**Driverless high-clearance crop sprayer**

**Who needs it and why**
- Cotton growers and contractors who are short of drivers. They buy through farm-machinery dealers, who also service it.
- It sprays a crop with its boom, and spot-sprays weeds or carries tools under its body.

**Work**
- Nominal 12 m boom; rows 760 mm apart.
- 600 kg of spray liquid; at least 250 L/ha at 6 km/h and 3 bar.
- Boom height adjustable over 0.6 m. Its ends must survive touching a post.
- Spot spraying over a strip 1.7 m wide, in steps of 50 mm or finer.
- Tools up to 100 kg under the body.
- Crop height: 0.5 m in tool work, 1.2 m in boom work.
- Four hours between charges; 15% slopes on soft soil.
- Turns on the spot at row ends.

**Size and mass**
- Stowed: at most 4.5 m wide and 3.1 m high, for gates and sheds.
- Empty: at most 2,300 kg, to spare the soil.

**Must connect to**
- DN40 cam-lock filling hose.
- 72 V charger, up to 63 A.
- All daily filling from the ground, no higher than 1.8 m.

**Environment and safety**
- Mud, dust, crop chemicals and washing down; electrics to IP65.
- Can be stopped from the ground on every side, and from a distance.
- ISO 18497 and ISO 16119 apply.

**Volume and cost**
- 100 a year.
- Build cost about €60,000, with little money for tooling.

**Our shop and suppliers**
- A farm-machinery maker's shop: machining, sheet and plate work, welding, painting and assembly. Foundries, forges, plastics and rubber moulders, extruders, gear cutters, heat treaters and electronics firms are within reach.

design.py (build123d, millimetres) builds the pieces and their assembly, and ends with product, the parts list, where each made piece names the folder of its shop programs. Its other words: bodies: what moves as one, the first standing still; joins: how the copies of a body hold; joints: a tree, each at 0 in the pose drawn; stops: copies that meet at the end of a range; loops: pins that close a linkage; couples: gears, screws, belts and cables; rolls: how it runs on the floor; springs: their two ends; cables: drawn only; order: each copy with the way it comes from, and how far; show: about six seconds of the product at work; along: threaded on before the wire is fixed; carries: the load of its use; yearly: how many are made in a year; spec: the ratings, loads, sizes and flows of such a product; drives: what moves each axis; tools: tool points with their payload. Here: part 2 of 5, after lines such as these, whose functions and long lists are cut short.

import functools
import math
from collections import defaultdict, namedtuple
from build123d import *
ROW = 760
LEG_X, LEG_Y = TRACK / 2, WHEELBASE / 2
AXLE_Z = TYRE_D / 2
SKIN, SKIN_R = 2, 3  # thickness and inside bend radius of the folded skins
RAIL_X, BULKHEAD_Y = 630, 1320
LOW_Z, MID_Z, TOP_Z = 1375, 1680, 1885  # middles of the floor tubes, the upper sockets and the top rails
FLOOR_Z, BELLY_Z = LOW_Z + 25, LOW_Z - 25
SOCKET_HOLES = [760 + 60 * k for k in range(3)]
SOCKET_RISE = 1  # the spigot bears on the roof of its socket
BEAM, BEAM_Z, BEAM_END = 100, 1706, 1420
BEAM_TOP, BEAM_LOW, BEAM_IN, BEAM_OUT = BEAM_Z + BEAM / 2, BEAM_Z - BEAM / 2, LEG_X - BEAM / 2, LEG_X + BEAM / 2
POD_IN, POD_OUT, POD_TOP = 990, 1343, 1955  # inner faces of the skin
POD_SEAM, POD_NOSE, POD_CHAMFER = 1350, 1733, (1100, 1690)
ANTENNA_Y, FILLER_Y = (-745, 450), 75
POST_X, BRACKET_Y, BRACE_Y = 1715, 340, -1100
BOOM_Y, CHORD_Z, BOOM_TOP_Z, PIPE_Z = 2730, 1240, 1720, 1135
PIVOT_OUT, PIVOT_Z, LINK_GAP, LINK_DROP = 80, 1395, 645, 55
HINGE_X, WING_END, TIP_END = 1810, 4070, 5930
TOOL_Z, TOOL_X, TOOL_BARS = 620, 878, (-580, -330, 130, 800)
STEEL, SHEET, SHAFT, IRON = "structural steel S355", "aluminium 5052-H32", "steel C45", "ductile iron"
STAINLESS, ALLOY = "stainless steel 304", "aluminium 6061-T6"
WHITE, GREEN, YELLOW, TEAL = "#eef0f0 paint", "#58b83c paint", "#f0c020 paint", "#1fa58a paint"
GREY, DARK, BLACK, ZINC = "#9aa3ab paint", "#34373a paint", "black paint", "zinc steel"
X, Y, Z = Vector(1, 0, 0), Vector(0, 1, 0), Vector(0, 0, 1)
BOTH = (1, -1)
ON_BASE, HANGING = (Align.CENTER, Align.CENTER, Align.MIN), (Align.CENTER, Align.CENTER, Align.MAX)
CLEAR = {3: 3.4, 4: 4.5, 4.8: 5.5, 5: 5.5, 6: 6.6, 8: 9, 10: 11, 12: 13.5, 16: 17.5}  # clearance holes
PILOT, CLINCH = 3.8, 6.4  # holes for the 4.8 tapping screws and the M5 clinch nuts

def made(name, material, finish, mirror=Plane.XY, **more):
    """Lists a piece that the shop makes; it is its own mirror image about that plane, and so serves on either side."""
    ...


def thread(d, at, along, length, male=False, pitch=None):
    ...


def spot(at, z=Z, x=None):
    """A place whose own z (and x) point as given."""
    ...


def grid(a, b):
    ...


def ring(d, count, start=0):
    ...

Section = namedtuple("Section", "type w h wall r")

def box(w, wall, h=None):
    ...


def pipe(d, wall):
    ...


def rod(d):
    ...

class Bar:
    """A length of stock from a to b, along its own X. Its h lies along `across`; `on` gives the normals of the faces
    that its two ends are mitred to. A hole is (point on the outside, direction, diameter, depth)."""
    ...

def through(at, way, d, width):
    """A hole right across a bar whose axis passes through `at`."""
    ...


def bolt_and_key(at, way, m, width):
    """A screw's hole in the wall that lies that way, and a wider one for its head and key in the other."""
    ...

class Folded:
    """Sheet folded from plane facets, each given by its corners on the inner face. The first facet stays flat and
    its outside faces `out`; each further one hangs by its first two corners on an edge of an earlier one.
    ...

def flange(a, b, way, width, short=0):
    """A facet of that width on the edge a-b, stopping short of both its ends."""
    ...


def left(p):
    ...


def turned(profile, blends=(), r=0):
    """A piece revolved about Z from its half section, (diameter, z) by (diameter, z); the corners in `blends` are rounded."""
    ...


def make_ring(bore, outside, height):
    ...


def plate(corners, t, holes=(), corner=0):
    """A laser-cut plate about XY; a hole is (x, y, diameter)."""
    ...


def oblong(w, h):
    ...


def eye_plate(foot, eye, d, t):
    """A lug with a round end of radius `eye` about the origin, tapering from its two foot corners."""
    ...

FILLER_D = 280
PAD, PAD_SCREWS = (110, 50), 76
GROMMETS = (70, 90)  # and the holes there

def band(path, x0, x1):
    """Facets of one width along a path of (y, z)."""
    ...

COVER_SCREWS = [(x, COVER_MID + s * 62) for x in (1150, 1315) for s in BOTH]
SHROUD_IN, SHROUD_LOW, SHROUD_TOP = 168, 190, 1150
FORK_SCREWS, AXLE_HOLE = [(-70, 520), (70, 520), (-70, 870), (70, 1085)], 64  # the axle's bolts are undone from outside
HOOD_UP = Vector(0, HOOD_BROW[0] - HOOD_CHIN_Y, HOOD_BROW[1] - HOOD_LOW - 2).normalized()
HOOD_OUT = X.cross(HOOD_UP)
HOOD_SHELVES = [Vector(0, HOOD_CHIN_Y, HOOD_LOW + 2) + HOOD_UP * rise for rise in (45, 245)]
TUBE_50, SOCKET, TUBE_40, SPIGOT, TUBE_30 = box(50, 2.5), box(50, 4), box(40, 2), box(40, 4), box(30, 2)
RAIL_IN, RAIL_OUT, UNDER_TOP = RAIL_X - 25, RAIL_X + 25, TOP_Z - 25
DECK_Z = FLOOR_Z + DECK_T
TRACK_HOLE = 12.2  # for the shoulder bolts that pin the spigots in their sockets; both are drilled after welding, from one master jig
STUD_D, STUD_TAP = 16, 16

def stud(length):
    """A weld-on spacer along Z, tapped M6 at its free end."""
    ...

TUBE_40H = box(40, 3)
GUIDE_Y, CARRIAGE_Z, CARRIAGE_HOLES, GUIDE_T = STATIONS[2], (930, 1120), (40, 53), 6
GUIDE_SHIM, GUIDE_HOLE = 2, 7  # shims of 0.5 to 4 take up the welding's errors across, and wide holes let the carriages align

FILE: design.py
def guide_pad(t):
    middle = sum(CARRIAGE_Z) / 2
    return plate(oblong(280, 80), t, [(z - middle + u, v, GUIDE_HOLE) for z in CARRIAGE_Z for u, v in grid(*CARRIAGE_HOLES)], 6)


@made("Guide plate", STEEL, WHITE)
def make_guide_plate():
    return guide_pad(GUIDE_T)


@made("Guide shim", STAINLESS, "stainless steel")
def make_guide_shim():
    return guide_pad(GUIDE_SHIM)


TAB_T, TAB_EYE, TAB_PIN = 6, 14, 10  # the actuators' forks straddle these tabs
TOOL_RAM_X, TOOL_RAM_Z = 715, (TOOL_Z + 45, LOW_Z + 30)


@made("Tool ram tab", STEEL, WHITE)
def make_tool_ram_tab():
    reach = TOOL_RAM_X - RAIL_OUT
    return eye_plate([(-reach, FLOOR_Z - 4 - TOOL_RAM_Z[1]), (-reach, BELLY_Z + 4 - TOOL_RAM_Z[1])], TAB_EYE, TAB_PIN, TAB_T)


# ---------------------------------------------------------------- side beams
HEAD_HALF, HEAD_T, HEAD_LOW_T, HEAD_NOSE, HEAD_PCD, HOUSING_D = 115, 12, 8, POD_NOSE - 8 - LEG_Y, 206, 180
HEAD_SCREWS = ring(HEAD_PCD, 6, 30)
HEAD_WEB_X, HEAD_WEB_T = HEAD_HALF - 10, 5  # a bulkhead between the two webs closes the beam's end and keeps it square
DRIVER_Y, DRIVER_SCREWS = 1180, 170  # the steering drivers lie within reach of the steering covers
SIDE_BEAM = Bar(box(BEAM, 4), (LEG_X, -BEAM_END, BEAM_Z), (LEG_X, BEAM_END, BEAM_Z), X,
                holes=[((LEG_X, s * DRIVER_Y + k * DRIVER_SCREWS / 2, BEAM_TOP), -Z, 4, 6) for s in BOTH for k in BOTH])
BEAM_POST = Bar(box(BEAM, 4, 50), (LEG_X, -BULKHEAD_Y, BELLY_Z), (LEG_X, -BULKHEAD_Y, BEAM_LOW), Y)
BEAM_SILL = Bar(TUBE_50, (BEAM_OUT - 25, 25 - BULKHEAD_Y, LOW_Z), (BEAM_OUT - 25, BULKHEAD_Y - 25, LOW_Z), X)
BEAM_HANGER = Bar(TUBE_50, (BEAM_OUT - 25, 0, FLOOR_Z), (BEAM_OUT - 25, 0, BEAM_LOW), X)
TRACK_SPIGOT = Bar(SPIGOT, (700, -BULKHEAD_Y, SOCKET_RISE), (BEAM_IN, -BULKHEAD_Y, SOCKET_RISE), Z, (X.rotate(Axis.Z, 45), None),  # its slanted nose leads it in
                   holes=[through((SOCKET_HOLES[0] + 60 * k, -BULKHEAD_Y, SOCKET_RISE), Y, TRACK_HOLE, 40) for k in range(5)])
# a cheek on each side of the upper spigot leads the leg's side load into the post's broad walls and the head plate
SPIGOT_CHEEK_T, SPIGOT_CHEEK_REACH, SPIGOT_CHEEK_DROP, SNIPE = 5, 55, 120, 10
PAD_X, PAD_T = 1352, 12  # where the boom bracket is bolted on
BEAM_STUB = Bar(TUBE_40H, (BEAM_OUT, 0, 0), (PAD_X - PAD_T, 0, 0), Y)
OUTER_STUD, INNER_STUD, LID_STUD = stud(POD_OUT - BEAM_OUT), stud(BEAM_IN - POD_IN), stud(POD_TOP - BEAM_TOP)


@made("Side beam", STEEL, WHITE)
def make_side_beam():
    return SIDE_BEAM.solid()


@made("Beam post", STEEL, WHITE)
def make_beam_post():
    return BEAM_POST.solid()


@made("Beam sill", STEEL, WHITE)
def make_beam_sill():
    return BEAM_SILL.solid()


@made("Beam hanger", STEEL, WHITE)
def make_beam_hanger():
    return BEAM_HANGER.solid()


@made("Track spigot", STEEL, WHITE)
def make_track_spigot():
    return TRACK_SPIGOT.solid()


@made("Spigot cheek", STEEL, WHITE)
def make_spigot_cheek():
    """About the beam's lower inner edge; its sniped corner clears the head plate's weld."""
    return plate([(0, -SPIGOT_CHEEK_DROP), (0, BEAM - SNIPE), (-SNIPE, BEAM), (-SPIGOT_CHEEK_REACH, BEAM), (-SPIGOT_CHEEK_REACH, 0), (-SNIPE, -SPIGOT_CHEEK_DROP)], SPIGOT_CHEEK_T)


@made("Beam stub", STEEL, WHITE)
def make_beam_stub():
    return BEAM_STUB.solid()


@made("Outer stud", STEEL, WHITE)
def make_outer_stud():
    return OUTER_STUD.solid()


@made("Inner stud", STEEL, WHITE)
def make_inner_stud():
    return INNER_STUD.solid()


@made("Lid stud", STEEL, WHITE)
def make_lid_stud():
    return LID_STUD.solid()


def head_outline(back):
    return [(-HEAD_HALF, back), (-HEAD_HALF, -100), (-45, -HEAD_NOSE), (45, -HEAD_NOSE), (HEAD_HALF, -100), (HEAD_HALF, back)]


@made("Head plate", STEEL, WHITE)
def make_head_plate():
    return plate(head_outline(260), HEAD_T, [(0, 0, HOUSING_D + 0.6)] + [(x, y, 12) for x, y in HEAD_SCREWS], 10)


@made("Head floor", STEEL, WHITE)
def make_head_floor():
    return plate(head_outline(LEG_Y - POD_SEAM - 2), HEAD_LOW_T, [(0, 0, HOUSING_D + 0.6)], 10)


@made("Head web", STEEL, WHITE)
def make_head_web():
    return plate(oblong(260, BEAM), HEAD_WEB_T)


@made("Head bulkhead", STEEL, WHITE)
def make_head_bulkhead():
    return plate(oblong(2 * HEAD_WEB_X - HEAD_WEB_T, BEAM), HEAD_WEB_T)


@made("Cover bracket", STEEL, WHITE)
def make_cover_bracket():
    corners = [(POD_CHAMFER[0] + 8, BEAM_LOW - HEAD_LOW_T), (1200, BEAM_LOW - HEAD_LOW_T), (POD_OUT - 10, 1715), (POD_OUT - 10, 1885), (POD_CHAMFER[0] + 8, 1885)]
    return plate([(x - LEG_X, z - BEAM_Z) for x, z in corners], 8, [(x - LEG_X, z - BEAM_Z, 6) for x, z in COVER_SCREWS], 6)


@made("Beam pad", STEEL, WHITE)
def make_beam_pad():
    return plate(oblong(*PAD), PAD_T, [(s * PAD_SCREWS / 2, 0, 10) for s in BOTH], 5)


# the service point under the left pod: all that is filled, cleaned, charged or locked off each day is reached from the ground
SERVICE_X, SERVICE_Y, SERVICE_Z, SERVICE_T, SERVICE_DROP = 1300, (-810, -60), 1290, 3, 175
Fitting = namedtuple("Fitting", "y width ports")  # a port is a hole for a hose or lead: offset and diameter
FITTINGS = {"Wash tap": Fitting(-110, 60, [(0, 24)]), "Rinse filler": Fitting(-200, 70, [(0, 32)]), "Fill coupling": Fitting(-310, 100, [(0, 54)]),
            "Strainer": Fitting(-470, 170, [(55, 24), (10, 46), (-50, 46)]), "Charging socket": Fitting(-640, 90, [(0, 26)]), "Isolator": Fitting(-750, 80, [(0, 14)])}
FITTING_H, FITTING_SCREWS = 110, 84
FUEL_TANK, FUEL_TANK_AT, FUEL_TANK_TAPS = (190, 400, 200), Vector(1245, -520, FLOOR_Z + SERVICE_T), grid(60, 320)
fitting_screws = lambda fitting: [Vector(SERVICE_X, fitting.y, SERVICE_Z + s * FITTING_SCREWS / 2) for s in BOTH]
SERVICE_PATH = [(SERVICE_X, FLOOR_Z - SERVICE_DROP), (SERVICE_X, FLOOR_Z), (BEAM_OUT - 45, FLOOR_Z)]
SERVICE_PLATE = Folded([[(x, y, z) for (x, z), y in zip((a, a, b, b), SERVICE_Y + SERVICE_Y[::-1])] for a, b in zip(SERVICE_PATH, SERVICE_PATH[1:])], X,
                       [(p, CLEAR[6]) for fitting in FITTINGS.values() for p in fitting_screws(fitting)]
                       + [((SERVICE_X, fitting.y + u, SERVICE_Z), d) for fitting in FITTINGS.values() for u, d in fitting.ports]
                       + [(FUEL_TANK_AT + Vector(x, y, 0), CLEAR[8]) for x, y in FUEL_TANK_TAPS], t=SERVICE_T, r=4)


@made("Service plate", STEEL, WHITE)
def make_service_plate():
    return SERVICE_PLATE.solid()


# ---------------------------------------------------------------- boom brackets
BRACKET_X, BRACE_Z = PAD_X + 8 + 20, 1925
FORK_T, EYE, PIN_D, KNUCKLE = 10, 24, 20, 50  # every boom pivot: a boss with two bushes, KNUCKLE wide, between two lugs
POST_IN = POST_X - 25
LIFT_POST = Bar(box(50, 5), (POST_X, BRACKET_Y, BELLY_Z), (POST_X, BRACKET_Y, PIVOT_Z + LINK_GAP + 45), Y)  # the boom hangs on its wall, by the actuator's tab
BRACKET_POST = Bar(TUBE_40H, (BRACKET_X, 0, BELLY_Z), (BRACKET_X, 0, BRACE_Z + 25), Y)
BRACKET_FOOT = Bar(TUBE_40, (BRACKET_X + 20, BRACKET_Y, LOW_Z), (POST_IN - FORK_T, BRACKET_Y, LOW_Z), Y)
BRACKET_TOP = Bar(TUBE_40, (BRACKET_X + 20, BRACKET_Y, BRACE_Z), (POST_IN - FORK_T, BRACKET_Y, PIVOT_Z + LINK_GAP + 10), Y, (X, X))
BRACKET_STRUT = Bar(TUBE_30, (POST_IN, BRACKET_Y, PIVOT_Z + 80), (BRACKET_X + 20, BRACKET_Y, BRACE_Z - 60), Y, (X, X))
BRACE_FROM, BRACE_TO = Vector(POST_X, BRACKET_Y - 25, 0), Vector(BRACKET_X, BRACE_Y + 20, 0)
BRACE_ACROSS = (BRACE_TO - BRACE_FROM).cross(Z)


def on_brace(part, z):
    return BRACE_FROM + (BRACE_TO - BRACE_FROM) * part + Z * z


BRACE_CHORD = Bar(TUBE_40, on_brace(0, LOW_Z), on_brace(1, LOW_Z), Z, (Y, Y))
BRACE_POST = Bar(TUBE_30, on_brace(0.35, LOW_Z + 20), on_brace(0.35, BRACE_Z - 20), BRACE_ACROSS)
BRACE_STRUT = Bar(TUBE_30, on_brace(0.03, LOW_Z + 20), on_brace(0.32, BRACE_Z - 20), BRACE_ACROSS, (Z, Z))
BRACE_TIE = Bar(box(20, 2), on_brace(0.45, BRACE_Z - 20), on_brace(0.88, LOW_Z + 20), BRACE_ACROSS, (Z, Z))


@made("Lift post", STEEL, WHITE)
def make_lift_post():
    return LIFT_POST.solid()


@made("Bracket post", STEEL, WHITE)
def make_bracket_post():
    return BRACKET_POST.solid()


@made("Bracket foot", STEEL, WHITE)
def make_bracket_foot():
    return BRACKET_FOOT.solid()


@made("Bracket top", STEEL, WHITE)
def make_bracket_top():
    return BRACKET_TOP.solid()


@made("Bracket strut", STEEL, WHITE)
def make_bracket_strut():
    return BRACKET_STRUT.solid()


@made("Brace chord", STEEL, WHITE)
def make_brace_chord():
    return BRACE_CHORD.solid()


@made("Brace post", STEEL, WHITE)
def make_brace_post():
    return BRACE_POST.solid()


@made("Brace strut", STEEL, WHITE)
def make_brace_strut():
    return BRACE_STRUT.solid()


@made("Brace tie", STEEL, WHITE)
def make_brace_tie():
    return BRACE_TIE.solid()


@made("Bracket pad", STEEL, WHITE)
def make_bracket_pad():
    return plate(oblong(*PAD), 8, [(s * PAD_SCREWS / 2, 0, CLEAR[10]) for s in BOTH], 5)


@made("Link lug", STEEL, WHITE)
def make_link_lug():
    return eye_plate([(25 - PIVOT_OUT, 45), (-25 - PIVOT_OUT, 45), (-25 - PIVOT_OUT, -45), (25 - PIVOT_OUT, -45)], EYE + 6, PIN_D, FORK_T)


@made("Ram tab", STEEL, WHITE)
def make_ram_tab():
    return eye_plate([(25 - PIVOT_OUT, 40), (25 - PIVOT_OUT, -40)], TAB_EYE, TAB_PIN, TAB_T)


# a stop button on the outside of each front corner, one on each flank and two behind the boom
STOP_BOX, STOP_SCREWS, STOP_PLATE_T, STOP_Z, STOP_BOOM_X = (68, 68, 53), grid(40, 54), 6, 1560, 800
BRACE_OUT = -BRACE_ACROSS.normalized()
STOP_FRONT, STOP_FLANK, STOP_REAR = (Vector(BRACKET_X + 20, BRACE_Y, STOP_Z), X), (on_brace(0.35, STOP_Z) + BRACE_OUT * 15, BRACE_OUT), (Vector(STOP_BOOM_X, BOOM_Y + 20, CHORD_Z), Y)


@made("Stop plate", STEEL, WHITE)
def make_stop_plate():
    return plate(oblong(STOP_BOX[0] + 4, STOP_BOX[1] + 4), STOP_PLATE_T, [(x, y, 4) for x, y in STOP_SCREWS], 6)


# ---------------------------------------------------------------- lift links and boom
PIVOT = Vector(POST_X, BRACKET_Y + PIVOT_OUT, PIVOT_Z)
BOOM_PIVOT = Vector(POST_X, BOOM_Y - PIVOT_OUT, PIVOT_Z - LINK_DROP)
LINK_WAY = (BOOM_PIVOT - PIVOT).normalized()
LINK_UP = X.cross(LINK_WAY)
BOSS_D, BUSH_D, BUSH_FLANGE = 32, 23, 1.5
BOSS_L = KNUCKLE - 2 * BUSH_FLANGE - 0.6
LINK_BOSS_L = 41  # the lower links are one frame, 3430 wide: their short bosses leave 3 each way in the forks, which shims fill
LINK_SHIM = (BOSS_L - LINK_BOSS_L) / 2
lift_link = lambda depth, wall: Bar(box(depth, wall, 40), PIVOT - LINK_WAY * 35, BOOM_PIVOT + LINK_WAY * 35, X, holes=[through(p, X, BOSS_D + 0.2, 40) for p in (PIVOT, BOOM_PIVOT)])
LINK_DEPTH, DOUBLER, DOUBLER_RUN = 80, (8, 25), (100, 1300)  # a flat bar above and below the lower link: 2500 N m in a bump of 2 g is 85 MPa
LOWER_LINK, UPPER_LINK = lift_link(LINK_DEPTH, 4), lift_link(60, 2)  # the upper one only pulls
LINK_DOUBLER = Bar(Section("rect", *DOUBLER, 0, 0), *[PIVOT + LINK_WAY * run for run in DOUBLER_RUN], X)
TORSION_AT = BOOM_PIVOT - LINK_WAY * 200
TORSION_TUBE = Bar(pipe(48, 3), left(TORSION_AT) + X * 20, TORSION_AT - X * 20, Z)
LIFT_RAM = PIVOT + Z * 520, PIVOT + LINK_WAY * 520 + LINK_UP * (LINK_DEPTH / 2 + DOUBLER[0] + PIVOT_OUT - 25)  # the lift actuator's pins

BOOM_POST = Bar(box(50, 3), (POST_X, BOOM_Y, CHORD_Z - 45), (POST_X, BOOM_Y, BOOM_PIVOT.Z + LINK_GAP + 45), Y)
BOOM_CHORD = Bar(TUBE_40, (-POST_IN, BOOM_Y, CHORD_Z), (POST_IN, BOOM_Y, CHORD_Z), Y)
BRACING, BOOM_PANEL = box(25, 1.5), (POST_IN - 10) / 4
BOOM_BRACE = Bar(BRACING, (20, BOOM_Y, BOOM_TOP_Z - 20), (BOOM_PANEL - 20, BOOM_Y, CHORD_Z + 20), Y, (Z, Z))

EAR_T, EAR_REACH, EAR_Z = 5, 30, 13
HINGE_Z = (CHORD_Z, BOOM_TOP_Z - 20)
ROOT_X, END_POST = HINGE_X + EAR_REACH + 20, 100
WING_TOP = Vector(ROOT_X + 20, BOOM_Y, 1700), Vector(WING_END - END_POST, BOOM_Y, 1330)
WING_UP = (WING_TOP[1] - WING_TOP[0]).cross(Y).normalized()
WING_ROOT = Bar(TUBE_40H, (ROOT_X, BOOM_Y, CHORD_Z - 25), (ROOT_X, BOOM_Y, HINGE_Z[1] + 25), Y)
WING_CHORD = Bar(TUBE_40, (ROOT_X + 20, BOOM_Y, CHORD_Z), (WING_END - END_POST, BOOM_Y, CHORD_Z), Y)
WING_BACK = Bar(box(30, 1.5), *WING_TOP, Y, (X, X))
WING_BLOCK = Bar(box(END_POST, 2, 40), (WING_END - END_POST / 2, BOOM_Y, CHORD_Z - 40), (WING_END - END_POST / 2, BOOM_Y, 1350), Y)


def wing_brace(top_x, foot_x):
    top = WING_TOP[0].Z - (15 + WING_UP.X * (top_x - WING_TOP[0].X)) / WING_UP.Z
    return Bar(BRACING, (top_x, BOOM_Y, top), (foot_x, BOOM_Y, CHORD_Z + 20), Y, (WING_UP, Z))


WING_BRACE_A, WING_BRACE_B, WING_BRACE_C = wing_brace(1910, 2255), wing_brace(2655, 2305), wing_brace(2705, 2955)
WING_BRACE_D, WING_BRACE_E = wing_brace(3250, 3005), wing_brace(3305, 3510)
WING_BRACE_F = wing_brace(3745, 3590)  # a little steeper, for the saw's 60 degrees

TIP_AXIS = Vector(WING_END + EYE + 4, BOOM_Y + 20 + EAR_REACH, CHORD_Z)
TIP_D, TIP_WALL, TIP_BOLTS, TIP_HOLE = 35, 3, (WING_END + 95, WING_END + 135), 8.2
TIP_AT = Vector(0, BOOM_Y, CHORD_Z - 0.5)
TIP_SOCKET = Bar(TUBE_40, (WING_END, BOOM_Y, CHORD_Z), (WING_END + 200, BOOM_Y, CHORD_Z), Y, holes=[through((x, BOOM_Y, CHORD_Z), Z, TIP_HOLE, 40) for x in TIP_BOLTS])
TIP_TUBE = Bar(pipe(TIP_D, TIP_WALL), TIP_AT + X * (WING_END + 20), TIP_AT + X * TIP_END, Y, holes=[through(TIP_AT + X * x, Z, TIP_HOLE, TIP_D) for x in TIP_BOLTS])
# The spring pulls on a lever that reaches inboard of the hinge. Its dead centre lies at 143 degrees, beyond the buffer,
# so that it brings the tip home from any angle: 11 N m at home, 26 half way and 12 at the buffer
TIP_SWING = 120
SPRING_X, SPRING_Z, SPRING_D, SPRING_WIRE, SPRING_FREE = (3540, TIP_AXIS.X - 56), CHORD_Z - 66, 30, 4, 380
LEVER_W, LEVER_T, LEVER_NOSE, LEVER_RISE, LEVER_POST_X = 30, 6, 12, 20, TIP_AXIS.X + 40  # the lever passes over the spring
LEVER_POST = Bar(TUBE_30, (LEVER_POST_X, BOOM_Y, SPRING_Z + LEVER_RISE + LEVER_T), (LEVER_POST_X, BOOM_Y, CHORD_Z - 20), Y)
POST_D = 10
# a magnet of 1100 N on a lever of 145, with the spring's 11 N m, lets the tip go at 93 N on its end
MAGNET, CATCH_AT, CATCH_PLATE, CATCH_T = (60, 15), Vector(TIP_AXIS.X + 145, BOOM_Y - 20, CHORD_Z + 65), (300, 60), 10
CATCH_FACE = CATCH_AT + Y * (MAGNET[1] + 1.6)  # behind the washer that sets the magnet
CATCH_POST = Bar(Section("rect", 40, 20, 0, 0), CATCH_FACE + Vector(0, 10, CHORD_Z + 20 - CATCH_AT.Z), CATCH_FACE + Vector(0, 10, 20), Y, holes=[(CATCH_FACE, Y, 8, 20)])
BUFFER, BUFFER_WAY = (25, 20), Y.rotate(Axis.Z, TIP_SWING - 180)
BUFFER_AT = TIP_AXIS + Vector(110, -EAR_REACH, 0).rotate(Axis.Z, TIP_SWING) - BUFFER_WAY * BUFFER[1]
BUFFER_STUD = Bar(rod(STUD_D), BUFFER_AT - BUFFER_WAY * (BUFFER_AT.Y - BOOM_Y - 20) / BUFFER_WAY.Y, BUFFER_AT, Z, (Y, None), [(BUFFER_AT, -BUFFER_WAY, 6, STUD_TAP)])
HORN = 141  # the fold actuator's pin lies this far inboard of the hinge and behind it
FOLD_RAM = Vector(HINGE_X - HORN - 505, BOOM_Y + HORN, CHORD_Z), Vector(HINGE_X - HORN, BOOM_Y + HORN, CHORD_Z)
FOLD_PAD, FOLD_PAD_T = (240, 34), 4  # under tab and horn, as wide as the chord's flat: it leads their load into the chord's top and bottom walls
TAB_PAD_AT, HORN_PAD_AT = (Vector(x, BOOM_Y + 20 + FOLD_PAD_T / 2, CHORD_Z) for x in (FOLD_RAM[0].X - 60, ROOT_X - 20 + FOLD_PAD[0] / 2))
FOLD_FOOT = 20 + FOLD_PAD_T - HORN


@made("Lower link", STEEL, WHITE)
def make_lower_link():
    return LOWER_LINK.solid()


@made("Link doubler", STEEL, WHITE)
def make_link_doubler():
    return LINK_DOUBLER.solid()


@made("Upper link", STEEL, WHITE)
def make_upper_link():
    return UPPER_LINK.solid()


@made("Torsion tube", STEEL, WHITE)
def make_torsion_tube():
    return TORSION_TUBE.solid()


@made("Boom post", STEEL, WHITE)
def make_boom_post():
    return BOOM_POST.solid()


@made("Boom chord", STEEL, WHITE)
def make_boom_chord():
    return BOOM_CHORD.solid()


@made("Boom brace", STEEL, WHITE)
def make_boom_brace():
    return BOOM_BRACE.solid()


@made("Wing root", STEEL, WHITE)
def make_wing_root():
    return WING_ROOT.solid()


@made("Wing chord", STEEL, WHITE)
def make_wing_chord():
    return WING_CHORD.solid()


@made("Wing back", STEEL, WHITE)
def make_wing_back():
    return WING_BACK.solid()


@made("Wing block", STEEL, WHITE)
def make_wing_block():
    return WING_BLOCK.solid()


@made("Wing brace a", STEEL, WHITE)
def make_wing_brace_a():
    return WING_BRACE_A.solid()


@made("Wing brace b", STEEL, WHITE)
def make_wing_brace_b():
    return WING_BRACE_B.solid()


@made("Wing brace c", STEEL, WHITE)
def make_wing_brace_c():
    return WING_BRACE_C.solid()


@made("Wing brace d", STEEL, WHITE)
def make_wing_brace_d():
    return WING_BRACE_D.solid()


@made("Wing brace e", STEEL, WHITE)
def make_wing_brace_e():
    return WING_BRACE_E.solid()


@made("Wing brace f", STEEL, WHITE)
def make_wing_brace_f():
    return WING_BRACE_F.solid()


@made("Tip socket", STEEL, WHITE)
def make_tip_socket():
    return TIP_SOCKET.solid()


@made("Buffer stud", STEEL, WHITE)
def make_buffer_stud():
    return BUFFER_STUD.solid()


@made("Catch post", STEEL, WHITE)
def make_catch_post():
    return CATCH_POST.solid()


@made("Tip tube", ALLOY, TEAL)
def make_tip_tube():
    return TIP_TUBE.solid()


def boss_profile(length):
    half = length / 2
    return [(BUSH_D, 0.5 - half), (BUSH_D + 1, -half), (BOSS_D - 1, -half), (BOSS_D, 0.5 - half), (BOSS_D, half - 0.5), (BOSS_D - 1, half), (BUSH_D + 1, half), (BUSH_D, half - 0.5)]


POST_L = CHORD_Z - 20 - SPRING_Z


def hook_post(reach):
    """A post with a seat for the spring's hook, this far from its foot."""
    return turned([(0, 0), (POST_D + 4, 0), (POST_D + 4, reach - 5), (POST_D, reach - 3), (POST_D, reach + 3), (POST_D + 4, reach + 5), (POST_D + 4, reach + 8), (0, reach + 8)])


@made("Pivot boss", STEEL, WHITE)
def make_pivot_boss():
    return turned(boss_profile(BOSS_L))


@made("Link boss", STEEL, WHITE)
def make_link_boss():
    return turned(boss_profile(LINK_BOSS_L))


@made("Lever post", STEEL, WHITE)
def make_lever_post():
    return LEVER_POST.solid()


@made("Spring lever", STEEL, WHITE)
def make_spring_lever():
    """About the pin that takes the spring's hook."""
    length = LEVER_POST_X + 18 - SPRING_X[1] + LEVER_NOSE
    return plate([(x + length / 2 - LEVER_NOSE, y) for x, y in oblong(length, LEVER_W)], LEVER_T, corner=3)


@made("Lever pin", STEEL, WHITE, Plane.XZ)
def make_lever_pin():
    return hook_post(LEVER_RISE)


@made("Spring post", STEEL, WHITE, Plane.XZ)
def make_spring_post():
    return hook_post(POST_L)


@made("Hinge ear", STEEL, WHITE)
def make_hinge_ear():
    return eye_plate([(-EAR_REACH, 17), (-EAR_REACH, -17)], EYE, BOSS_D + 0.4, EAR_T)


@made("Wing lug", STEEL, WHITE)
def make_wing_lug():
    reach = HINGE_X - POST_X - 25
    return eye_plate([(-reach, 20), (-reach, -20)], EYE - 2, PIN_D, FORK_T)


@made("Tip lug", STEEL, WHITE)
def make_tip_lug():
    face, back = WING_END - TIP_AXIS.X, BOOM_Y + 20 - TIP_AXIS.Y
    return eye_plate([(face - 60, back + 14), (face - 60, back), (face, back), (face, back - 36), (face + 14, back - 36)], EYE - 2, PIN_D, FORK_T)


@made("Catch plate", STEEL, WHITE)
def make_catch_plate():
    return plate(oblong(*CATCH_PLATE), CATCH_T, corner=10)


@made("Fold pad", STEEL, WHITE)
def make_fold_pad():
    return plate(oblong(*FOLD_PAD), FOLD_PAD_T, corner=5)


@made("Fold horn", STEEL, WHITE)
def make_fold_horn():
    return eye_plate([(HORN + EAR_REACH + 3, FOLD_FOOT), (HORN + 190, FOLD_FOOT), (HORN + 180, 45 - HORN)], TAB_EYE, TAB_PIN, TAB_T)


@made("Fold tab", STEEL, WHITE)
def make_fold_tab():
    return eye_plate([(-170, FOLD_FOOT), (20, FOLD_FOOT)], TAB_EYE, TAB_PIN, TAB_T)


@made("Tip spring", "spring steel", "blackened steel", Plane.XZ)
def make_tip_spring():
    with BuildPart() as spring:
        Cylinder(SPRING_D / 2, SPRING_X[1] - SPRING_X[0] - POST_D - SPRING_WIRE, align=ON_BASE)
        Cylinder(SPRING_D / 2 - SPRING_WIRE, SPRING_X[1] - SPRING_X[0], align=ON_BASE, mode=Mode.SUBTRACT)
    return spring.part


# spray pipes: a drop tube between the rows and a short nozzle over each
PIPE_D, DROP_D, DROP_TOP, NOZZLE_Z = 20, 12, PIPE_Z - 135, (515, 275)
OUTLETS = [ROW / 2 * k for k in range(16)]
PIPE_RUNS = {"Centre pipe": (-1560, 1560), "Wing pipe": (1870, 3850), "Tip pipe": (4150, 5750)}
HANGERS = {"Centre pipe": (-1330, -570, 570, 1330), "Wing pipe": (2100, 2850, 3490), "Tip pipe": (4640, 5520)}
HANGER_T, HANGER_HALF, HANGER_JAW = 10, 17, 22


def outlets(name):
    return sorted({s * x for x in OUTLETS for s in BOTH if PIPE_RUNS[name][0] < s * x < PIPE_RUNS[name][1]})


def spray_pipe(name):
    ends = [(x, BOOM_Y, PIPE_Z) for x in PIPE_RUNS[name]]
    return Bar(pipe(PIPE_D, 1.5), *ends, Y, holes=[((x, BOOM_Y, PIPE_Z - PIPE_D / 2), Z, 7, 5) for x in outlets(name)])


CENTRE_PIPE, WING_PIPE, TIP_PIPE = map(spray_pipe, PIPE_RUNS)
DROP_TUBE = Bar(pipe(DROP_D, 1), (0, BOOM_Y, NOZZLE_Z[1] + 8), (0, BOOM_Y, DROP_TOP), Y, holes=[through((0, BOOM_Y, NOZZLE_Z[0]), X, 3, DROP_D)])


@made("Centre pipe", STAINLESS, "stainless steel")
def make_centre_pipe():
    return CENTRE_PIPE.solid()


@made("Wing pipe", STAINLESS, "stainless steel")
def make_wing_pipe():
    return WING_PIPE.solid()


@made("Tip pipe", STAINLESS, "stainless steel")
def make_tip_pipe():
    return TIP_PIPE.solid()


@made("Drop tube", STAINLESS, DARK)
def make_drop_tube():
    return DROP_TUBE.solid()


def hanger(top, ring_d=0):
    """A hook that takes the spray pipe from behind; a set screw in its jaw clamps it."""
    with BuildPart() as hook:
        with BuildSketch() as outline:
            with Locations((0, (top - HANGER_JAW) / 2)):
                Rectangle(2 * HANGER_HALF + 4, top + HANGER_JAW)
            with Locations((HANGER_HALF, -0.2)):
                SlotCenterToCenter(2 * HANGER_HALF + 1, PIPE_D + 0.4, mode=Mode.SUBTRACT)
            if ring_d:
                with Locations((0, top)):
                    Circle(ring_d / 2 + 10)
                    Circle(ring_d / 2, mode=Mode.SUBTRACT)
        extrude(outline.sketch, amount=HANGER_T / 2, both=True)
        with Locations(spot((0, -HANGER_JAW, 0), Y)):
            Cylinder(5 / 2, HANGER_JAW - 5, align=ON_BASE, mode=Mode.SUBTRACT)
    return hook.part


TIP_RING = TIP_D + 0.4
TIP_HANG = TIP_AT.Z + 0.2 - PIPE_Z


@made("Pipe hanger", STEEL, WHITE)
def make_pipe_hanger():
    return hanger(CHORD_Z - 20 - PIPE_Z)


@made("Tip hanger", ALLOY, TEAL)
def make_tip_hanger():
    return hanger(TIP_HANG, TIP_RING)


# ---------------------------------------------------------------- belly tool frame
RAIL_H, RAIL_Z, RAIL_HOLES = 30, (730, 1430), [750 + 60 * k for k in range(12)]
RAIL_SCREWS = [z for z in RAIL_HOLES if all(abs(z - at) > 45 for at in CARRIAGE_Z)]  # the two holes under the carriages stay empty
MAST_T, PORTAL_X, PORTAL_Z = 20, 373, 1135
MAST_FOOT_L, MAST_FOOT_T = 120, 12  # as wide as the side tube, it leads the mast's moment into that tube's upright walls
SPRAY_BAR_HALF, SPRAY_BAR_SCREWS, VALVE_PITCH, VALVES = 1000, (-700, 0, 700), 41, 8
VALVE_BLOCKS = [VALVE_PITCH * VALVES * (k - 2.5) for k in range(6)]
VALVE_Z, VALVE_SCREWS = TOOL_Z - 58, 6 * VALVE_PITCH
TOOL_BOXES, TOOL_BOX_SCREWS = (-700, 0, 700), 220
TOOL_SIDE = Bar(TUBE_40H, (TOOL_X, TOOL_BARS[0] - 20, TOOL_Z), (TOOL_X, TOOL_BARS[3] + 20, TOOL_Z), X)
tool_bar = lambda holes=(), tube=TUBE_40: Bar(tube, (20 - TOOL_X, 0, TOOL_Z), (TOOL_X - 20, 0, TOOL_Z), Y, holes=holes)
TOOL_BAR = tool_bar()
TOOL_FRONT_BAR = tool_bar([hole for x in SPRAY_BAR_SCREWS for hole in bolt_and_key((x, 0, TOOL_Z), -Z, 8, 40)], TUBE_40H)
TOOL_BOX_BAR = tool_bar([((x + s * TOOL_BOX_SCREWS / 2, 0, TOOL_Z + 20), -Z, PILOT, 5) for x in TOOL_BOXES for s in BOTH])
TOOL_MAST = Bar(Section("rect", MAST_T, 40, 0, 0), (TOOL_X, GUIDE_Y, TOOL_Z + 20 + MAST_FOOT_T), (TOOL_X, GUIDE_Y, RAIL_Z[1]), Y,
                holes=[((TOOL_X - MAST_T / 2, GUIDE_Y, z), X, 5, MAST_T) for z in RAIL_SCREWS])
PORTAL_POST = Bar(TUBE_30, (PORTAL_X, TOOL_BARS[0], TOOL_Z + 20), (PORTAL_X, TOOL_BARS[0], PORTAL_Z - 10), Y)
PORTAL_BAR = Bar(box(20, 2), (-PORTAL_X - 60, TOOL_BARS[0], PORTAL_Z), (PORTAL_X + 60, TOOL_BARS[0], PORTAL_Z), Y)


@made("Tool side", STEEL, WHITE)
def make_tool_side():
    return TOOL_SIDE.solid()


@made("Tool bar", STEEL, WHITE)
def make_tool_bar():
    return TOOL_BAR.solid()


@made("Tool front bar", STEEL, WHITE)
def make_tool_front_bar():
    return TOOL_FRONT_BAR.solid()


@made("Tool box bar", STEEL, WHITE)
def make_tool_box_bar():
    return TOOL_BOX_BAR.solid()


@made("Mast foot", STEEL, WHITE)
def make_mast_foot():
    return plate(oblong(TUBE_40H.w, MAST_FOOT_L), MAST_FOOT_T, corner=5)


@made("Tool mast", STEEL, WHITE)
def make_tool_mast():
    return TOOL_MAST.solid()


@made("Portal post", STEEL, WHITE)
def make_portal_post():
    return PORTAL_POST.solid()


@made("Portal bar", STEEL, WHITE)
def make_portal_bar():
    return PORTAL_BAR.solid()


SPRAY_BAR_T, SPRAY_BAR_Y = 4, TOOL_BARS[0] - 30
SPRAY_BAR = Folded(band([(TOOL_BARS[0] + 25, TOOL_Z - 20 - SPRAY_BAR_T), (SPRAY_BAR_Y, TOOL_Z - 20 - SPRAY_BAR_T), (SPRAY_BAR_Y, TOOL_Z - 100)], -SPRAY_BAR_HALF, SPRAY_BAR_HALF), Z,
                   [((x, TOOL_BARS[0], TOOL_Z - 20), CLEAR[8]) for x in SPRAY_BAR_SCREWS]
                   + [((x + s * VALVE_SCREWS / 2, SPRAY_BAR_Y, VALVE_Z), CLEAR[5]) for x in VALVE_BLOCKS for s in BOTH], t=SPRAY_BAR_T, r=5)


@made("Spray bar", SHEET, BLACK)
def make_spray_bar():
    return SPRAY_BAR.solid()


@made("Tool tab", STEEL, WHITE)
def make_tool_tab():
    drop = TOOL_RAM_Z[0] - TOOL_Z - 20
    return eye_plate([(-30, -drop), (30, -drop)], TAB_EYE, TAB_PIN, TAB_T)


# ---------------------------------------------------------------- leg fork, about the steering axis
# Each blade is a closed box: a plate with a channel welded inside it, and on the drive side with the chain case.
# 0.6 of a wheel's load from the side gives 80 MPa if the idle blade bears it alone. Above the blades the plates lean in, under the hood.
FORK_PLATE_T, FORK_TOP, CROWN_T = 6, 1565, 15
FORK_IN, FORK_NECK, FORK_BENDS = SHROUD_IN - FORK_PLATE_T, 120, (1130, 1500)
FORK_FRONT, FORK_BACK, FORK_WIDE = -100, 80, 108
BLADE_X, BLADE_TOP, BLADE_HALF, RIB_T, HUB_HOLE = 115, 1120, 100, 3, 142  # the blades pass the tyre's walls by 27
FORK_PORTS = [(1310, 90), (1410, 50)]  # air and cables for the motor
WEB_Y, WEB_T, WEB_LOW = -90, 6, 830
AXLE_D, KINGPIN_PCD, KINGPIN_PILOT, DOWEL, DOWEL_HOLE = 40, 108, 40, (10, 24), 10.1
KINGPIN_BOLTS = ring(KINGPIN_PCD, 8, 22.5)  # eight M16 keep the joint shut up to 11 kN m; the drive's peak puts 6.3 on it
# 16B chain to ISO 606, which breaks at 60 kN: it pulls 4.6 kN at the rated torque and 9.3 at the peak
CHAIN_PITCH, CHAIN_LINKS, TEETH, ROLLER_D, TOOTH_W, CHAIN_W, CHAIN_H = 25.4, 78, (16, 40), 15.88, 16.2, 36, 21
PITCH_R = [n * CHAIN_PITCH / (2 * math.pi) for n in TEETH]
CHAIN_FREE = CHAIN_LINKS - sum(TEETH) / 2
DRIVE_Z = round(AXLE_Z + CHAIN_PITCH / 4 * (CHAIN_FREE + math.sqrt(CHAIN_FREE ** 2 - 2 * ((TEETH[1] - TEETH[0]) / math.pi) ** 2)), 1)
DRIVE_SCREWS, INVERTER_Z, INVERTER_SCREWS = grid(110, 110), 1375, grid(190, 100)
TAKE_UP = (4, 26)  # of the reducer in its slots, down and up: two pitches of chain
JACK_X, JACK_T, JACK_Z = 50, 20, round(DRIVE_Z) - 140  # a jack screw under the reducer tensions the chain and bears its pull
JACK_BAR = Bar(Section("rect", 80, JACK_T, 0, 0), (-BLADE_X, 0, JACK_Z), (BLADE_X, 0, JACK_Z), Z, holes=[((JACK_X, 0, JACK_Z + JACK_T / 2), -Z, 12, JACK_T)])
CASE_HALF, CASE_SLOPE_Z, CASE_STEP = 185, (AXLE_Z + 50, 960), (-48, 925)  # the chain case; behind and above its step, the pinion slides in
CASE_FALL = (CASE_HALF - BLADE_HALF) / (CASE_SLOPE_Z[1] - CASE_SLOPE_Z[0])

CASE_BACK, CASE_SCREW_X = Vector(0, 1, CASE_FALL).normalized(), (BLADE_X + FORK_IN) / 2


def case_back(z):
    return CASE_HALF - CASE_FALL * (z - CASE_SLOPE_Z[0])


def fork_plate(s, foot):
    """On that side of the wheel; `foot` is the rear half of its outline below the bends, from the bottom up."""
    at = lambda x, y, z: Vector(s * x, y, z)
    leaning = lambda y, z: at(FORK_IN + (FORK_NECK - FORK_IN) * (z - FORK_BENDS[0]) / (FORK_BENDS[1] - FORK_BENDS[0]), y, z)
    rear, waist = foot + [(FORK_WIDE, FORK_BENDS[0])], FORK_BENDS[0] + 50
    facets = [[at(FORK_IN, y, z) for y, z in rear + [(-y, z) for y, z in rear[::-1]]],
              [leaning(*p) for p in ((-FORK_WIDE, FORK_BENDS[0]), (FORK_WIDE, FORK_BENDS[0]), (FORK_BACK, waist), (FORK_BACK, FORK_BENDS[1]), (FORK_FRONT, FORK_BENDS[1]), (FORK_FRONT, waist))],
              [at(FORK_NECK, *p) for p in ((FORK_FRONT, FORK_BENDS[1]), (FORK_BACK, FORK_BENDS[1]), (FORK_BACK, FORK_TOP), (FORK_FRONT, FORK_TOP))]]
    slot, seat = AXLE_D + 0.4, AXLE_Z - 0.2  # the axle's dropout
    holes = [(at(FORK_IN, 0, seat), slot)] + [(at(FORK_IN, y, z), 6) for y, z in FORK_SCREWS] + [(leaning(0, z), d) for z, d in FORK_PORTS]
    return Folded(facets, X * s, holes, [[at(FORK_IN, k * slot / 2, z) for k, z in ((1, seat), (-1, seat), (-1, foot[0][1] - 1), (1, foot[0][1] - 1))]], t=FORK_PLATE_T, r=8)


def tray(s, x, outline, walls, holes=(), windows=(), t=SKIN):
    """A skin at that distance from the wheel's middle, with walls toward the fork's plate on those edges of its outline."""
    corners = [Vector(s * x, y, z) for y, z in outline]
    sides = [flange(corners[k], corners[(k + 1) % len(corners)], X * s, FORK_IN - x, SKIN_R + 1) for k in walls]
    return Folded([corners, *sides], X * -s, holes, windows, t=t)


def half_octagon(half):
    return [(half * math.tan(math.radians(22.5)), AXLE_Z - half), (half, AXLE_Z - half * math.tan(math.radians(22.5)))]


BLADE_LOW, PAN_HALF, CAP_LOW = AXLE_Z - 50, CASE_HALF + SKIN, CASE_STEP[1] - 45
FORK_PLATE = fork_plate(-1, [(FORK_WIDE, BLADE_LOW)])
CHAIN_PLATE = fork_plate(1, half_octagon(PAN_HALF + SKIN) + [(PAN_HALF + SKIN, CASE_SLOPE_Z[0] + 20), (FORK_WIDE, CASE_SLOPE_Z[1])])
RIB_X = BLADE_X + RIB_T
FORK_RIB = tray(-1, RIB_X, [(BLADE_HALF, BLADE_LOW), (BLADE_HALF, BLADE_TOP), (-BLADE_HALF, BLADE_TOP), (-BLADE_HALF, BLADE_LOW)], (0, 2), [((-RIB_X, 0, AXLE_Z), HUB_HOLE)],
                [[(-RIB_X, k * HUB_HOLE / 2, z) for k, z in ((1, AXLE_Z), (-1, AXLE_Z), (-1, BLADE_LOW - 1), (1, BLADE_LOW - 1))]], RIB_T)
PAN_SCREWS = [(Vector(CASE_SCREW_X, s * CASE_HALF, AXLE_Z + 14), Y * s) for s in BOTH]
CAP_SCREWS = [(Vector(CASE_SCREW_X, case_back(z), z), CASE_BACK) for z in (CAP_LOW + 14, CAP_LOW + 30)]
CHAIN_CASE = tray(1, BLADE_X + SKIN, [(CASE_HALF, AXLE_Z - 1), (CASE_HALF, CASE_SLOPE_Z[0]), (case_back(CASE_STEP[1]), CASE_STEP[1]), CASE_STEP, (CASE_STEP[0], BLADE_TOP), (-BLADE_HALF, BLADE_TOP),
                                      (-BLADE_HALF, CASE_SLOPE_Z[1]), (-CASE_HALF, CASE_SLOPE_Z[0]), (-CASE_HALF, AXLE_Z - 1)], (0, 1, 4, 5, 6, 7),
                  [((BLADE_X + SKIN, 0, AXLE_Z), HUB_HOLE)] + [(p, PILOT) for p, _ in PAN_SCREWS + CAP_SCREWS])
PAN_SIDE = half_octagon(PAN_HALF) + [(PAN_HALF, AXLE_Z + 28)]
CHAIN_PAN = tray(1, BLADE_X, PAN_SIDE + [(-y, z) for y, z in PAN_SIDE[::-1]], (0, 1, 3, 4, 5), [((BLADE_X, 0, AXLE_Z), HUB_HOLE + 6)] + [(p + out * SKIN, CLEAR[4.8]) for p, out in PAN_SCREWS])
CAP_TOP, CAP_FRONT, CAP_SLOT = BLADE_TOP + SKIN, WEB_Y + 6, 44
CHAIN_CAP = tray(1, BLADE_X, [*[(case_back(z) + SKIN / CASE_BACK.Y, z) for z in (CAP_LOW, CAP_TOP)], (CAP_FRONT, CAP_TOP),
                              *[(y, DRIVE_Z + z) for y, z in ((CAP_FRONT, TAKE_UP[1] + CAP_SLOT), (CAP_SLOT, TAKE_UP[1] + CAP_SLOT), (CAP_SLOT, -TAKE_UP[0] - CAP_SLOT), (CAP_FRONT, -TAKE_UP[0] - CAP_SLOT))],
                              (CAP_FRONT, CAP_LOW)], (0, 1), [(p + out * SKIN, CLEAR[4.8]) for p, out in CAP_SCREWS])


@made("Jack bar", STEEL, DARK)
def make_jack_bar():
    return JACK_BAR.solid()


@made("Fork plate", STEEL, DARK)
def make_fork_plate():
    return FORK_PLATE.solid()


@made("Chain plate", STEEL, DARK)
def make_chain_plate():
    return CHAIN_PLATE.solid()


@made("Fork rib", STEEL, DARK)
def make_fork_rib():
    return FORK_RIB.solid()


@made("Chain case", "mild steel S235", DARK)
def make_chain_case():
    return CHAIN_CASE.solid()


@made("Chain pan", SHEET, DARK)
def make_chain_pan():
    return CHAIN_PAN.solid()


@made("Chain cap", SHEET, DARK)
def make_chain_cap():
    return CHAIN_CAP.solid()


@made("Fork web", STEEL, DARK)
def make_fork_web():
    edge = [(BLADE_X, WEB_LOW), (BLADE_X, FORK_BENDS[0]), (FORK_IN, FORK_BENDS[0]), (FORK_NECK, FORK_BENDS[1]), (FORK_NECK, FORK_TOP)]
    with BuildPart() as web:
        with BuildSketch() as outline:
            Polygon(*[(x, z - DRIVE_Z) for x, z in edge + [(-x, z) for x, z in edge[::-1]]], align=None)
            with Locations(*[(x, z + (TAKE_UP[1] - TAKE_UP[0]) / 2) for x, z in DRIVE_SCREWS]):
                SlotCenterToCenter(sum(TAKE_UP), CLEAR[10], rotation=90, mode=Mode.SUBTRACT)  # to tension the chain
            with Locations(*[(x, INVERTER_Z - DRIVE_Z + z) for x, z in INVERTER_SCREWS]):
                Circle(6 / 2, mode=Mode.SUBTRACT)
            with Locations((0, 1200 - DRIVE_Z)):
                RectangleRounded(170, 110, 30, mode=Mode.SUBTRACT)
        extrude(outline.sketch, amount=WEB_T / 2, both=True)
    return web.part


TIE_H = 60


@made("Fork tie", STEEL, DARK)
def make_fork_tie():
    return plate(oblong(2 * FORK_NECK, TIE_H), WEB_T)


@made("Fork crown", STEEL, DARK)
def make_fork_crown():
    half = FORK_NECK + FORK_PLATE_T
    corners = [(-half, FORK_FRONT), (half, FORK_FRONT), (half, FORK_BACK), (-half, FORK_BACK)]
    return plate(corners, CROWN_T, [(0, 0, KINGPIN_PILOT + 0.4), (KINGPIN_PCD / 2, 0, DOWEL_HOLE)] + [(x, y, CLEAR[16]) for x, y in KINGPIN_BOLTS], 6)


SHELF_HOLE_Y = -255


def hood_shelf(edge):
    """A bracket from the fork's web to the hood's face."""
    edge = edge - HOOD_OUT * SKIN
    path = [(WEB_Y - WEB_T, edge.Z), (edge.Y, edge.Z), (edge.Y - 34 * HOOD_UP.Y, edge.Z - 34 * HOOD_UP.Z)]
    return Folded(band(path, -100, 100), Z, [(edge - HOOD_UP * 20 + X * s * 75, PILOT) for s in BOTH] + [((0, SHELF_HOLE_Y, edge.Z), GROMMETS[1])] * (edge.Z < INVERTER_Z))


LOWER_HOOD_SHELF, UPPER_HOOD_SHELF = map(hood_shelf, HOOD_SHELVES)


@made("Lower hood shelf", "mild steel S235", DARK)
def make_lower_hood_shelf():
    return LOWER_HOOD_SHELF.solid()


@made("Upper hood shelf", "mild steel S235", DARK)
def make_upper_hood_shelf():
    return UPPER_HOOD_SHELF.solid()


# ---------------------------------------------------------------- steering head
Taper = namedtuple("Taper", "bore od t b c corner roller count angle lean apex reach")  # widths in all, of cone and cup; the rollers' cones meet at the apex
HEAD_BEARING = Taper(60, 110, 23.75, 22, 19, 2, 11.8, 19, 14.931, 13.126, -170.172, 187.151)  # 30212 to ISO 355
NECK_BEARING = Taper(80, 140, 28.25, 26, 22, 2.5, 14.1, 21, 15.996, 14.195, -202.961, 224.28)  # 30216 to ISO 355
HUB_BEARING = Taper(40, 80, 19.75, 18, 16, 1.5, 9.4, 17, 13.856, 11.992, -131.026, 144.387)  # 30208 to ISO 355
CROWN_Z, HOUSING_Z, HOUSING_TOP, FLANGE_D = FORK_TOP + CROWN_T, 1603, 1784, 230
CONE_Z, HEAD_SEAL, LOCKNUT, NUT_RING = (1620, 1762), (140, 160, 13), (55, 75, 11), 5  # the lower cone passes through the seal
DRIVE_D, KEY, KEY_Z, KINGPIN_TOP = 50, (14, 9, 110), 1845, 1907.5  # key to DIN 6885: 71 MPa on its flank at the rated torque, 119 at the peak
KEY_SEAT = DRIVE_D / 2 - 5.5
K6, N7, G6 = 0.02, -0.03, -0.02  # off the nominal size: seats of the pressed cone, of cups, and of all that slides on; shoulders and nuts locate every ring
HEAD_SEAT, NECK_SEAT, HUB_SEAT = (bearing.od + N7 for bearing in (HEAD_BEARING, NECK_BEARING, HUB_BEARING))
CUP_Z, SEAL_Z = (CONE_Z[0] + NECK_BEARING.t, CONE_Z[1] - HEAD_BEARING.t), HOUSING_Z + 1
FLANGE_Z = BEAM_TOP + HEAD_T
HOUSING_OUTSIDE = [(d, z - FLANGE_Z) for d, z in [(HOUSING_D - 2, HOUSING_Z), (HOUSING_D, HOUSING_Z + 1), (HOUSING_D, FLANGE_Z), (FLANGE_D, FLANGE_Z), (FLANGE_D, HOUSING_TOP - 1), (FLANGE_D - 2, HOUSING_TOP)]]
NECK_BORE = [(d, z - FLANGE_Z) for d, z in [(HEAD_SEAL[1] + 2, HOUSING_Z), (HEAD_SEAL[1], SEAL_Z), (HEAD_SEAL[1], SEAL_Z + HEAD_SEAL[2]), (NECK_BEARING.od + 6, SEAL_Z + HEAD_SEAL[2]),
                                            (NECK_SEAT, CONE_Z[0] + 3), (NECK_SEAT, CUP_Z[0]), (126, CUP_Z[0]), (126, CUP_Z[0] + 10)]]
HEAD_BORE = [(d, z - FLANGE_Z) for d, z in [(98, CUP_Z[1] - 10), (98, CUP_Z[1]), (HEAD_SEAT, CUP_Z[1]), (HEAD_SEAT, HOUSING_TOP - 1), (HEAD_BEARING.od + 2, HOUSING_TOP)]]
CHAMBER = [(d, z - FLANGE_Z) for d, z in [(HOUSING_D - 30, CUP_Z[0] + 22), (HOUSING_D - 30, CUP_Z[1] - 30)]]  # cored, between the bearings
THREAD_Z = CONE_Z[1] - 1, CONE_Z[1] + NUT_RING - 1, CONE_Z[1] + NUT_RING + 15  # relief, start and end of the locknut's thread
# The lower cone is pressed on a short seat, where the peak moment gives 128 MPa; the upper one slides on, and the nut clamps it on a shim that sets their preload.
NECK_D, HEAD_D, SHOULDER_R, HEAD_SHIM = NECK_BEARING.bore + K6, HEAD_BEARING.bore + G6, 2, (60.2, 70, 2)
SHIM_Z = CONE_Z[1] - HEAD_BEARING.b - HEAD_SHIM[2]
KINGPIN_OUTSIDE = [(d, z - CROWN_Z) for d, z in [
    (KINGPIN_PILOT - 2, CROWN_Z - 8), (KINGPIN_PILOT, CROWN_Z - 7), (KINGPIN_PILOT, CROWN_Z), (HEAD_SEAL[0] - 2, CROWN_Z), (HEAD_SEAL[0], CROWN_Z + 1),
    (HEAD_SEAL[0], CONE_Z[0] - 4), (HEAD_SEAL[0] - 5, CONE_Z[0]), (NECK_D, CONE_Z[0]), (NECK_D, CUP_Z[0]), (NECK_BEARING.bore - 2, CUP_Z[0] + 3),
    (HEAD_SHIM[1], SHIM_Z), (HEAD_D, SHIM_Z), (HEAD_D, THREAD_Z[0] - 1), (HEAD_BEARING.bore - 2, THREAD_Z[0]), (LOCKNUT[0], THREAD_Z[0]),
    (LOCKNUT[0], THREAD_Z[2] - 1.5), (LOCKNUT[0] - 3, THREAD_Z[2]), (DRIVE_D + G6, THREAD_Z[2]), (DRIVE_D + G6, KINGPIN_TOP - 1), (DRIVE_D - 2, KINGPIN_TOP)]]
KINGPIN_TAP, END_TAP, DOWEL_DEEP, CORE_R = 31, 36, 14, 10


@made("Steering housing", IRON, DARK, Plane.XZ)
def make_steering_housing():
    with BuildPart() as housing:
        add(turned(HOUSING_OUTSIDE + (NECK_BORE + CHAMBER + HEAD_BORE)[::-1], CHAMBER, CORE_R))
        with Locations(*HEAD_SCREWS):
            Cylinder(CLEAR[12] / 2, HOUSING_TOP - FLANGE_Z, align=ON_BASE, mode=Mode.SUBTRACT)
    return housing.part


@made("Kingpin", "alloy steel 42CrMo4", "blackened steel", Plane.XZ, threads=[thread(LOCKNUT[0], Z * (THREAD_Z[1] - CROWN_Z), Z, THREAD_Z[2] - THREAD_Z[1], True, 2)])
def make_kingpin():
    with BuildPart() as kingpin:
        add(turned([(0, KINGPIN_OUTSIDE[0][1]), *KINGPIN_OUTSIDE, (0, KINGPIN_OUTSIDE[-1][1])], [(NECK_D, CONE_Z[0] - CROWN_Z)], SHOULDER_R))
        with Locations(*KINGPIN_BOLTS):
            Cylinder(16 / 2, KINGPIN_TAP, align=ON_BASE, mode=Mode.SUBTRACT)
        with Locations((KINGPIN_PCD / 2, 0)):
            add(turned([(0, 0), (DOWEL[0] - 0.02, 0), (DOWEL[0] - 0.02, DOWEL_DEEP), (0, DOWEL_DEEP + 3)]), mode=Mode.SUBTRACT)
        with Locations((0, 0, KINGPIN_TOP - CROWN_Z)):
            Cylinder(16 / 2, END_TAP, align=HANGING, mode=Mode.SUBTRACT)
        with BuildSketch(Plane.YZ.offset(KEY_SEAT)) as keyway:
            with Locations((0, KEY_Z - CROWN_Z)):
                SlotOverall(KEY[2], KEY[0], rotation=90)
        extrude(keyway.sketch, amount=KEY[1], mode=Mode.SUBTRACT)
    return kingpin.part


# ---------------------------------------------------------------- hub and axle, along Z
HUB_HALF, HUB_CONE, HUB_SEAL, HUB_FLANGE = 138, 126, (60, 80, 8), (-8, 10)
WHEEL_PCD, WHEEL_PILOT, DISC_T, WHEEL_BOLT, WHEEL_HOLE, WHEEL_SEAT = 205, 161, 8, (18, 1.5), 21.5, 27  # the six-hole agricultural wheel of ISO 5711, for seated M18 x 1.5 bolts
SPROCKET_X, SPROCKET_PCD, SPROCKET_PILOT, SPROCKET_TAP = 130, 110, 90, 24
HUB_OUTSIDE = [(102, -HUB_HALF), (104, 1 - HUB_HALF), (110, HUB_FLANGE[0] - 10), (WHEEL_PILOT - 2.2, HUB_FLANGE[0] - 10), (WHEEL_PILOT - 0.2, HUB_FLANGE[0] - 9),
               (WHEEL_PILOT - 0.2, HUB_FLANGE[0]), (246, HUB_FLANGE[0]), (246, HUB_FLANGE[1]), (134, HUB_FLANGE[1]), (132, SPROCKET_X),
               (SPROCKET_PILOT - 0.1, SPROCKET_X), (SPROCKET_PILOT - 0.1, HUB_HALF - 1), (SPROCKET_PILOT - 2, HUB_HALF)]
HUB_CUP = HUB_CONE - HUB_BEARING.t
HUB_BORE = [(HUB_BEARING.od + 2, HUB_HALF), (HUB_SEAT, HUB_HALF - 1), (HUB_SEAT, HUB_CUP), (68, HUB_CUP), (68, HUB_CUP - 10)]  # from either end
HUB_CHAMBER = [(106, HUB_CUP - 26), (106, HUB_FLANGE[1] + 16), (84, HUB_FLANGE[0] - 10), (82, 20 - HUB_CUP)]  # cored, between the bearings
AXLE_HALF = FORK_IN + FORK_PLATE_T - 1  # short of the fork, so that its bolts clamp collars, cones and sleeve; the cones slide on
AXLE_OUTSIDE = [(AXLE_D - 2, -AXLE_HALF), (AXLE_D + G6, 1 - AXLE_HALF), (AXLE_D + G6, AXLE_HALF - 1), (AXLE_D - 2, AXLE_HALF)]
COLLAR_L, SLEEVE_L = FORK_IN - HUB_CONE, 2 * (HUB_CONE - HUB_BEARING.b)
COLLAR_OUTSIDE = [(HUB_SEAL[0] - 3, 0), (HUB_SEAL[0], 2), (HUB_SEAL[0], COLLAR_L - 0.5), (HUB_SEAL[0] - 1, COLLAR_L)]
COLLAR_BORE = [(AXLE_D + 1.1, 0), (AXLE_D + 0.1, 0.5), (AXLE_D + 0.1, COLLAR_L)]
SLEEVE = pipe(48.3, 4)  # faced to suit each hub, for 0.05 of end play


@made("Hub", IRON, DARK, Plane.XZ)
def make_hub():
    with BuildPart() as hub:
        add(turned(HUB_OUTSIDE + HUB_BORE + HUB_CHAMBER + [(d, -z) for d, z in HUB_BORE[::-1]], HUB_CHAMBER, CORE_R))
        with Locations(*[(x, y, HUB_FLANGE[0]) for x, y in ring(WHEEL_PCD, 6)]):
            Cylinder(WHEEL_BOLT[0] / 2, HUB_FLANGE[1] - HUB_FLANGE[0], align=ON_BASE, mode=Mode.SUBTRACT)
        with Locations(*[(x, y, SPROCKET_X) for x, y in ring(SPROCKET_PCD, 6)]):
            Cylinder(12 / 2, SPROCKET_TAP, align=HANGING, mode=Mode.SUBTRACT)
    return hub.part


@made("Axle", SHAFT, "blackened steel")
def make_axle():
    with BuildPart() as axle:
        add(turned([(0, -AXLE_HALF), *AXLE_OUTSIDE, (0, AXLE_HALF)]))
        with Locations(*[spot(Z * s * AXLE_HALF, Z * s) for s in BOTH]):
            Cylinder(16 / 2, END_TAP, align=HANGING, mode=Mode.SUBTRACT)
    return axle.part


@made("Seal collar", SHAFT, "blackened steel", Plane.XZ)
def make_seal_collar():
    return turned(COLLAR_OUTSIDE + COLLAR_BORE[::-1])


@made("Bearing sleeve", STEEL, "blackened steel", Plane.XZ)
def make_bearing_sleeve():
    return make_ring(SLEEVE.w - 2 * SLEEVE.wall, SLEEVE.w, SLEEVE_L)


# ---------------------------------------------------------------- deck, tank and controller
TANK, TANK_WALL, TANK_SHOULDER, TANK_R, FILLER_TOP = (980, 950, 760), 7, 150, 45, 2660
OUTLET_Y, OUTLET_D, NECK_Z = 345, 40, 820  # the outlet is in the floor, and drains through a slot in the deck
INLET, INLET_D, ELBOW_DROP, ELBOW_TAIL, DECK_SLOT = Vector(-200, TANK[1] / 2, 135), 24, DECK_Z - SERVICE_Z, 70, 76
FILL_AT, FILL_D = Vector(218, 0, TANK[2]), 48  # the hose from the fill coupling ends in the tank's top, above the liquid
RISER_Y, RISERS = 725, {"tap": (430, 19), "rinse fill": (360, 26), "fill": (FILL_AT.X, 48), "rinse": (140, 19), "suction": (70, 40)}  # where hoses come up through the deck: x and size
FUEL_RISER = (-160, -695)
CHOCK_Y, CHOCK_BOLTS = TANK[1] / 2 + 10, (-200, 200)  # tucked under the tank's rounded edges, against braking
TANK_CHOCK = Bar(TUBE_40, (-250, 0, DECK_Z + 20), (250, 0, DECK_Z + 20), Y, holes=[hole for x in CHOCK_BOLTS for hole in bolt_and_key((x, 0, DECK_Z + 20), -Z, 8, 40)])
FILLER_TUBE = Bar(pipe(FILLER_D, TANK_WALL), (0, FILLER_Y, DECK_Z + NECK_Z), (0, FILLER_Y, FILLER_TOP), Y)
BEAD_R, BEAD_DEEP, BEAD_BLEND, DISH_R, DISH_DEEP = 60, 10, 50, 2600, 15  # beads stiffen its walls, and its ends are dished
TANK_BEADS = [(y, BEAD_DEEP - BEAD_R) for y in (-260, 0, 260)] + [(s * 225, TANK[2] + BEAD_R - BEAD_DEEP) for s in BOTH]
TANK_BEADS += [(s * (TANK[1] / 2 + BEAD_R - BEAD_DEEP), z) for s in BOTH for z in (230, 420)]
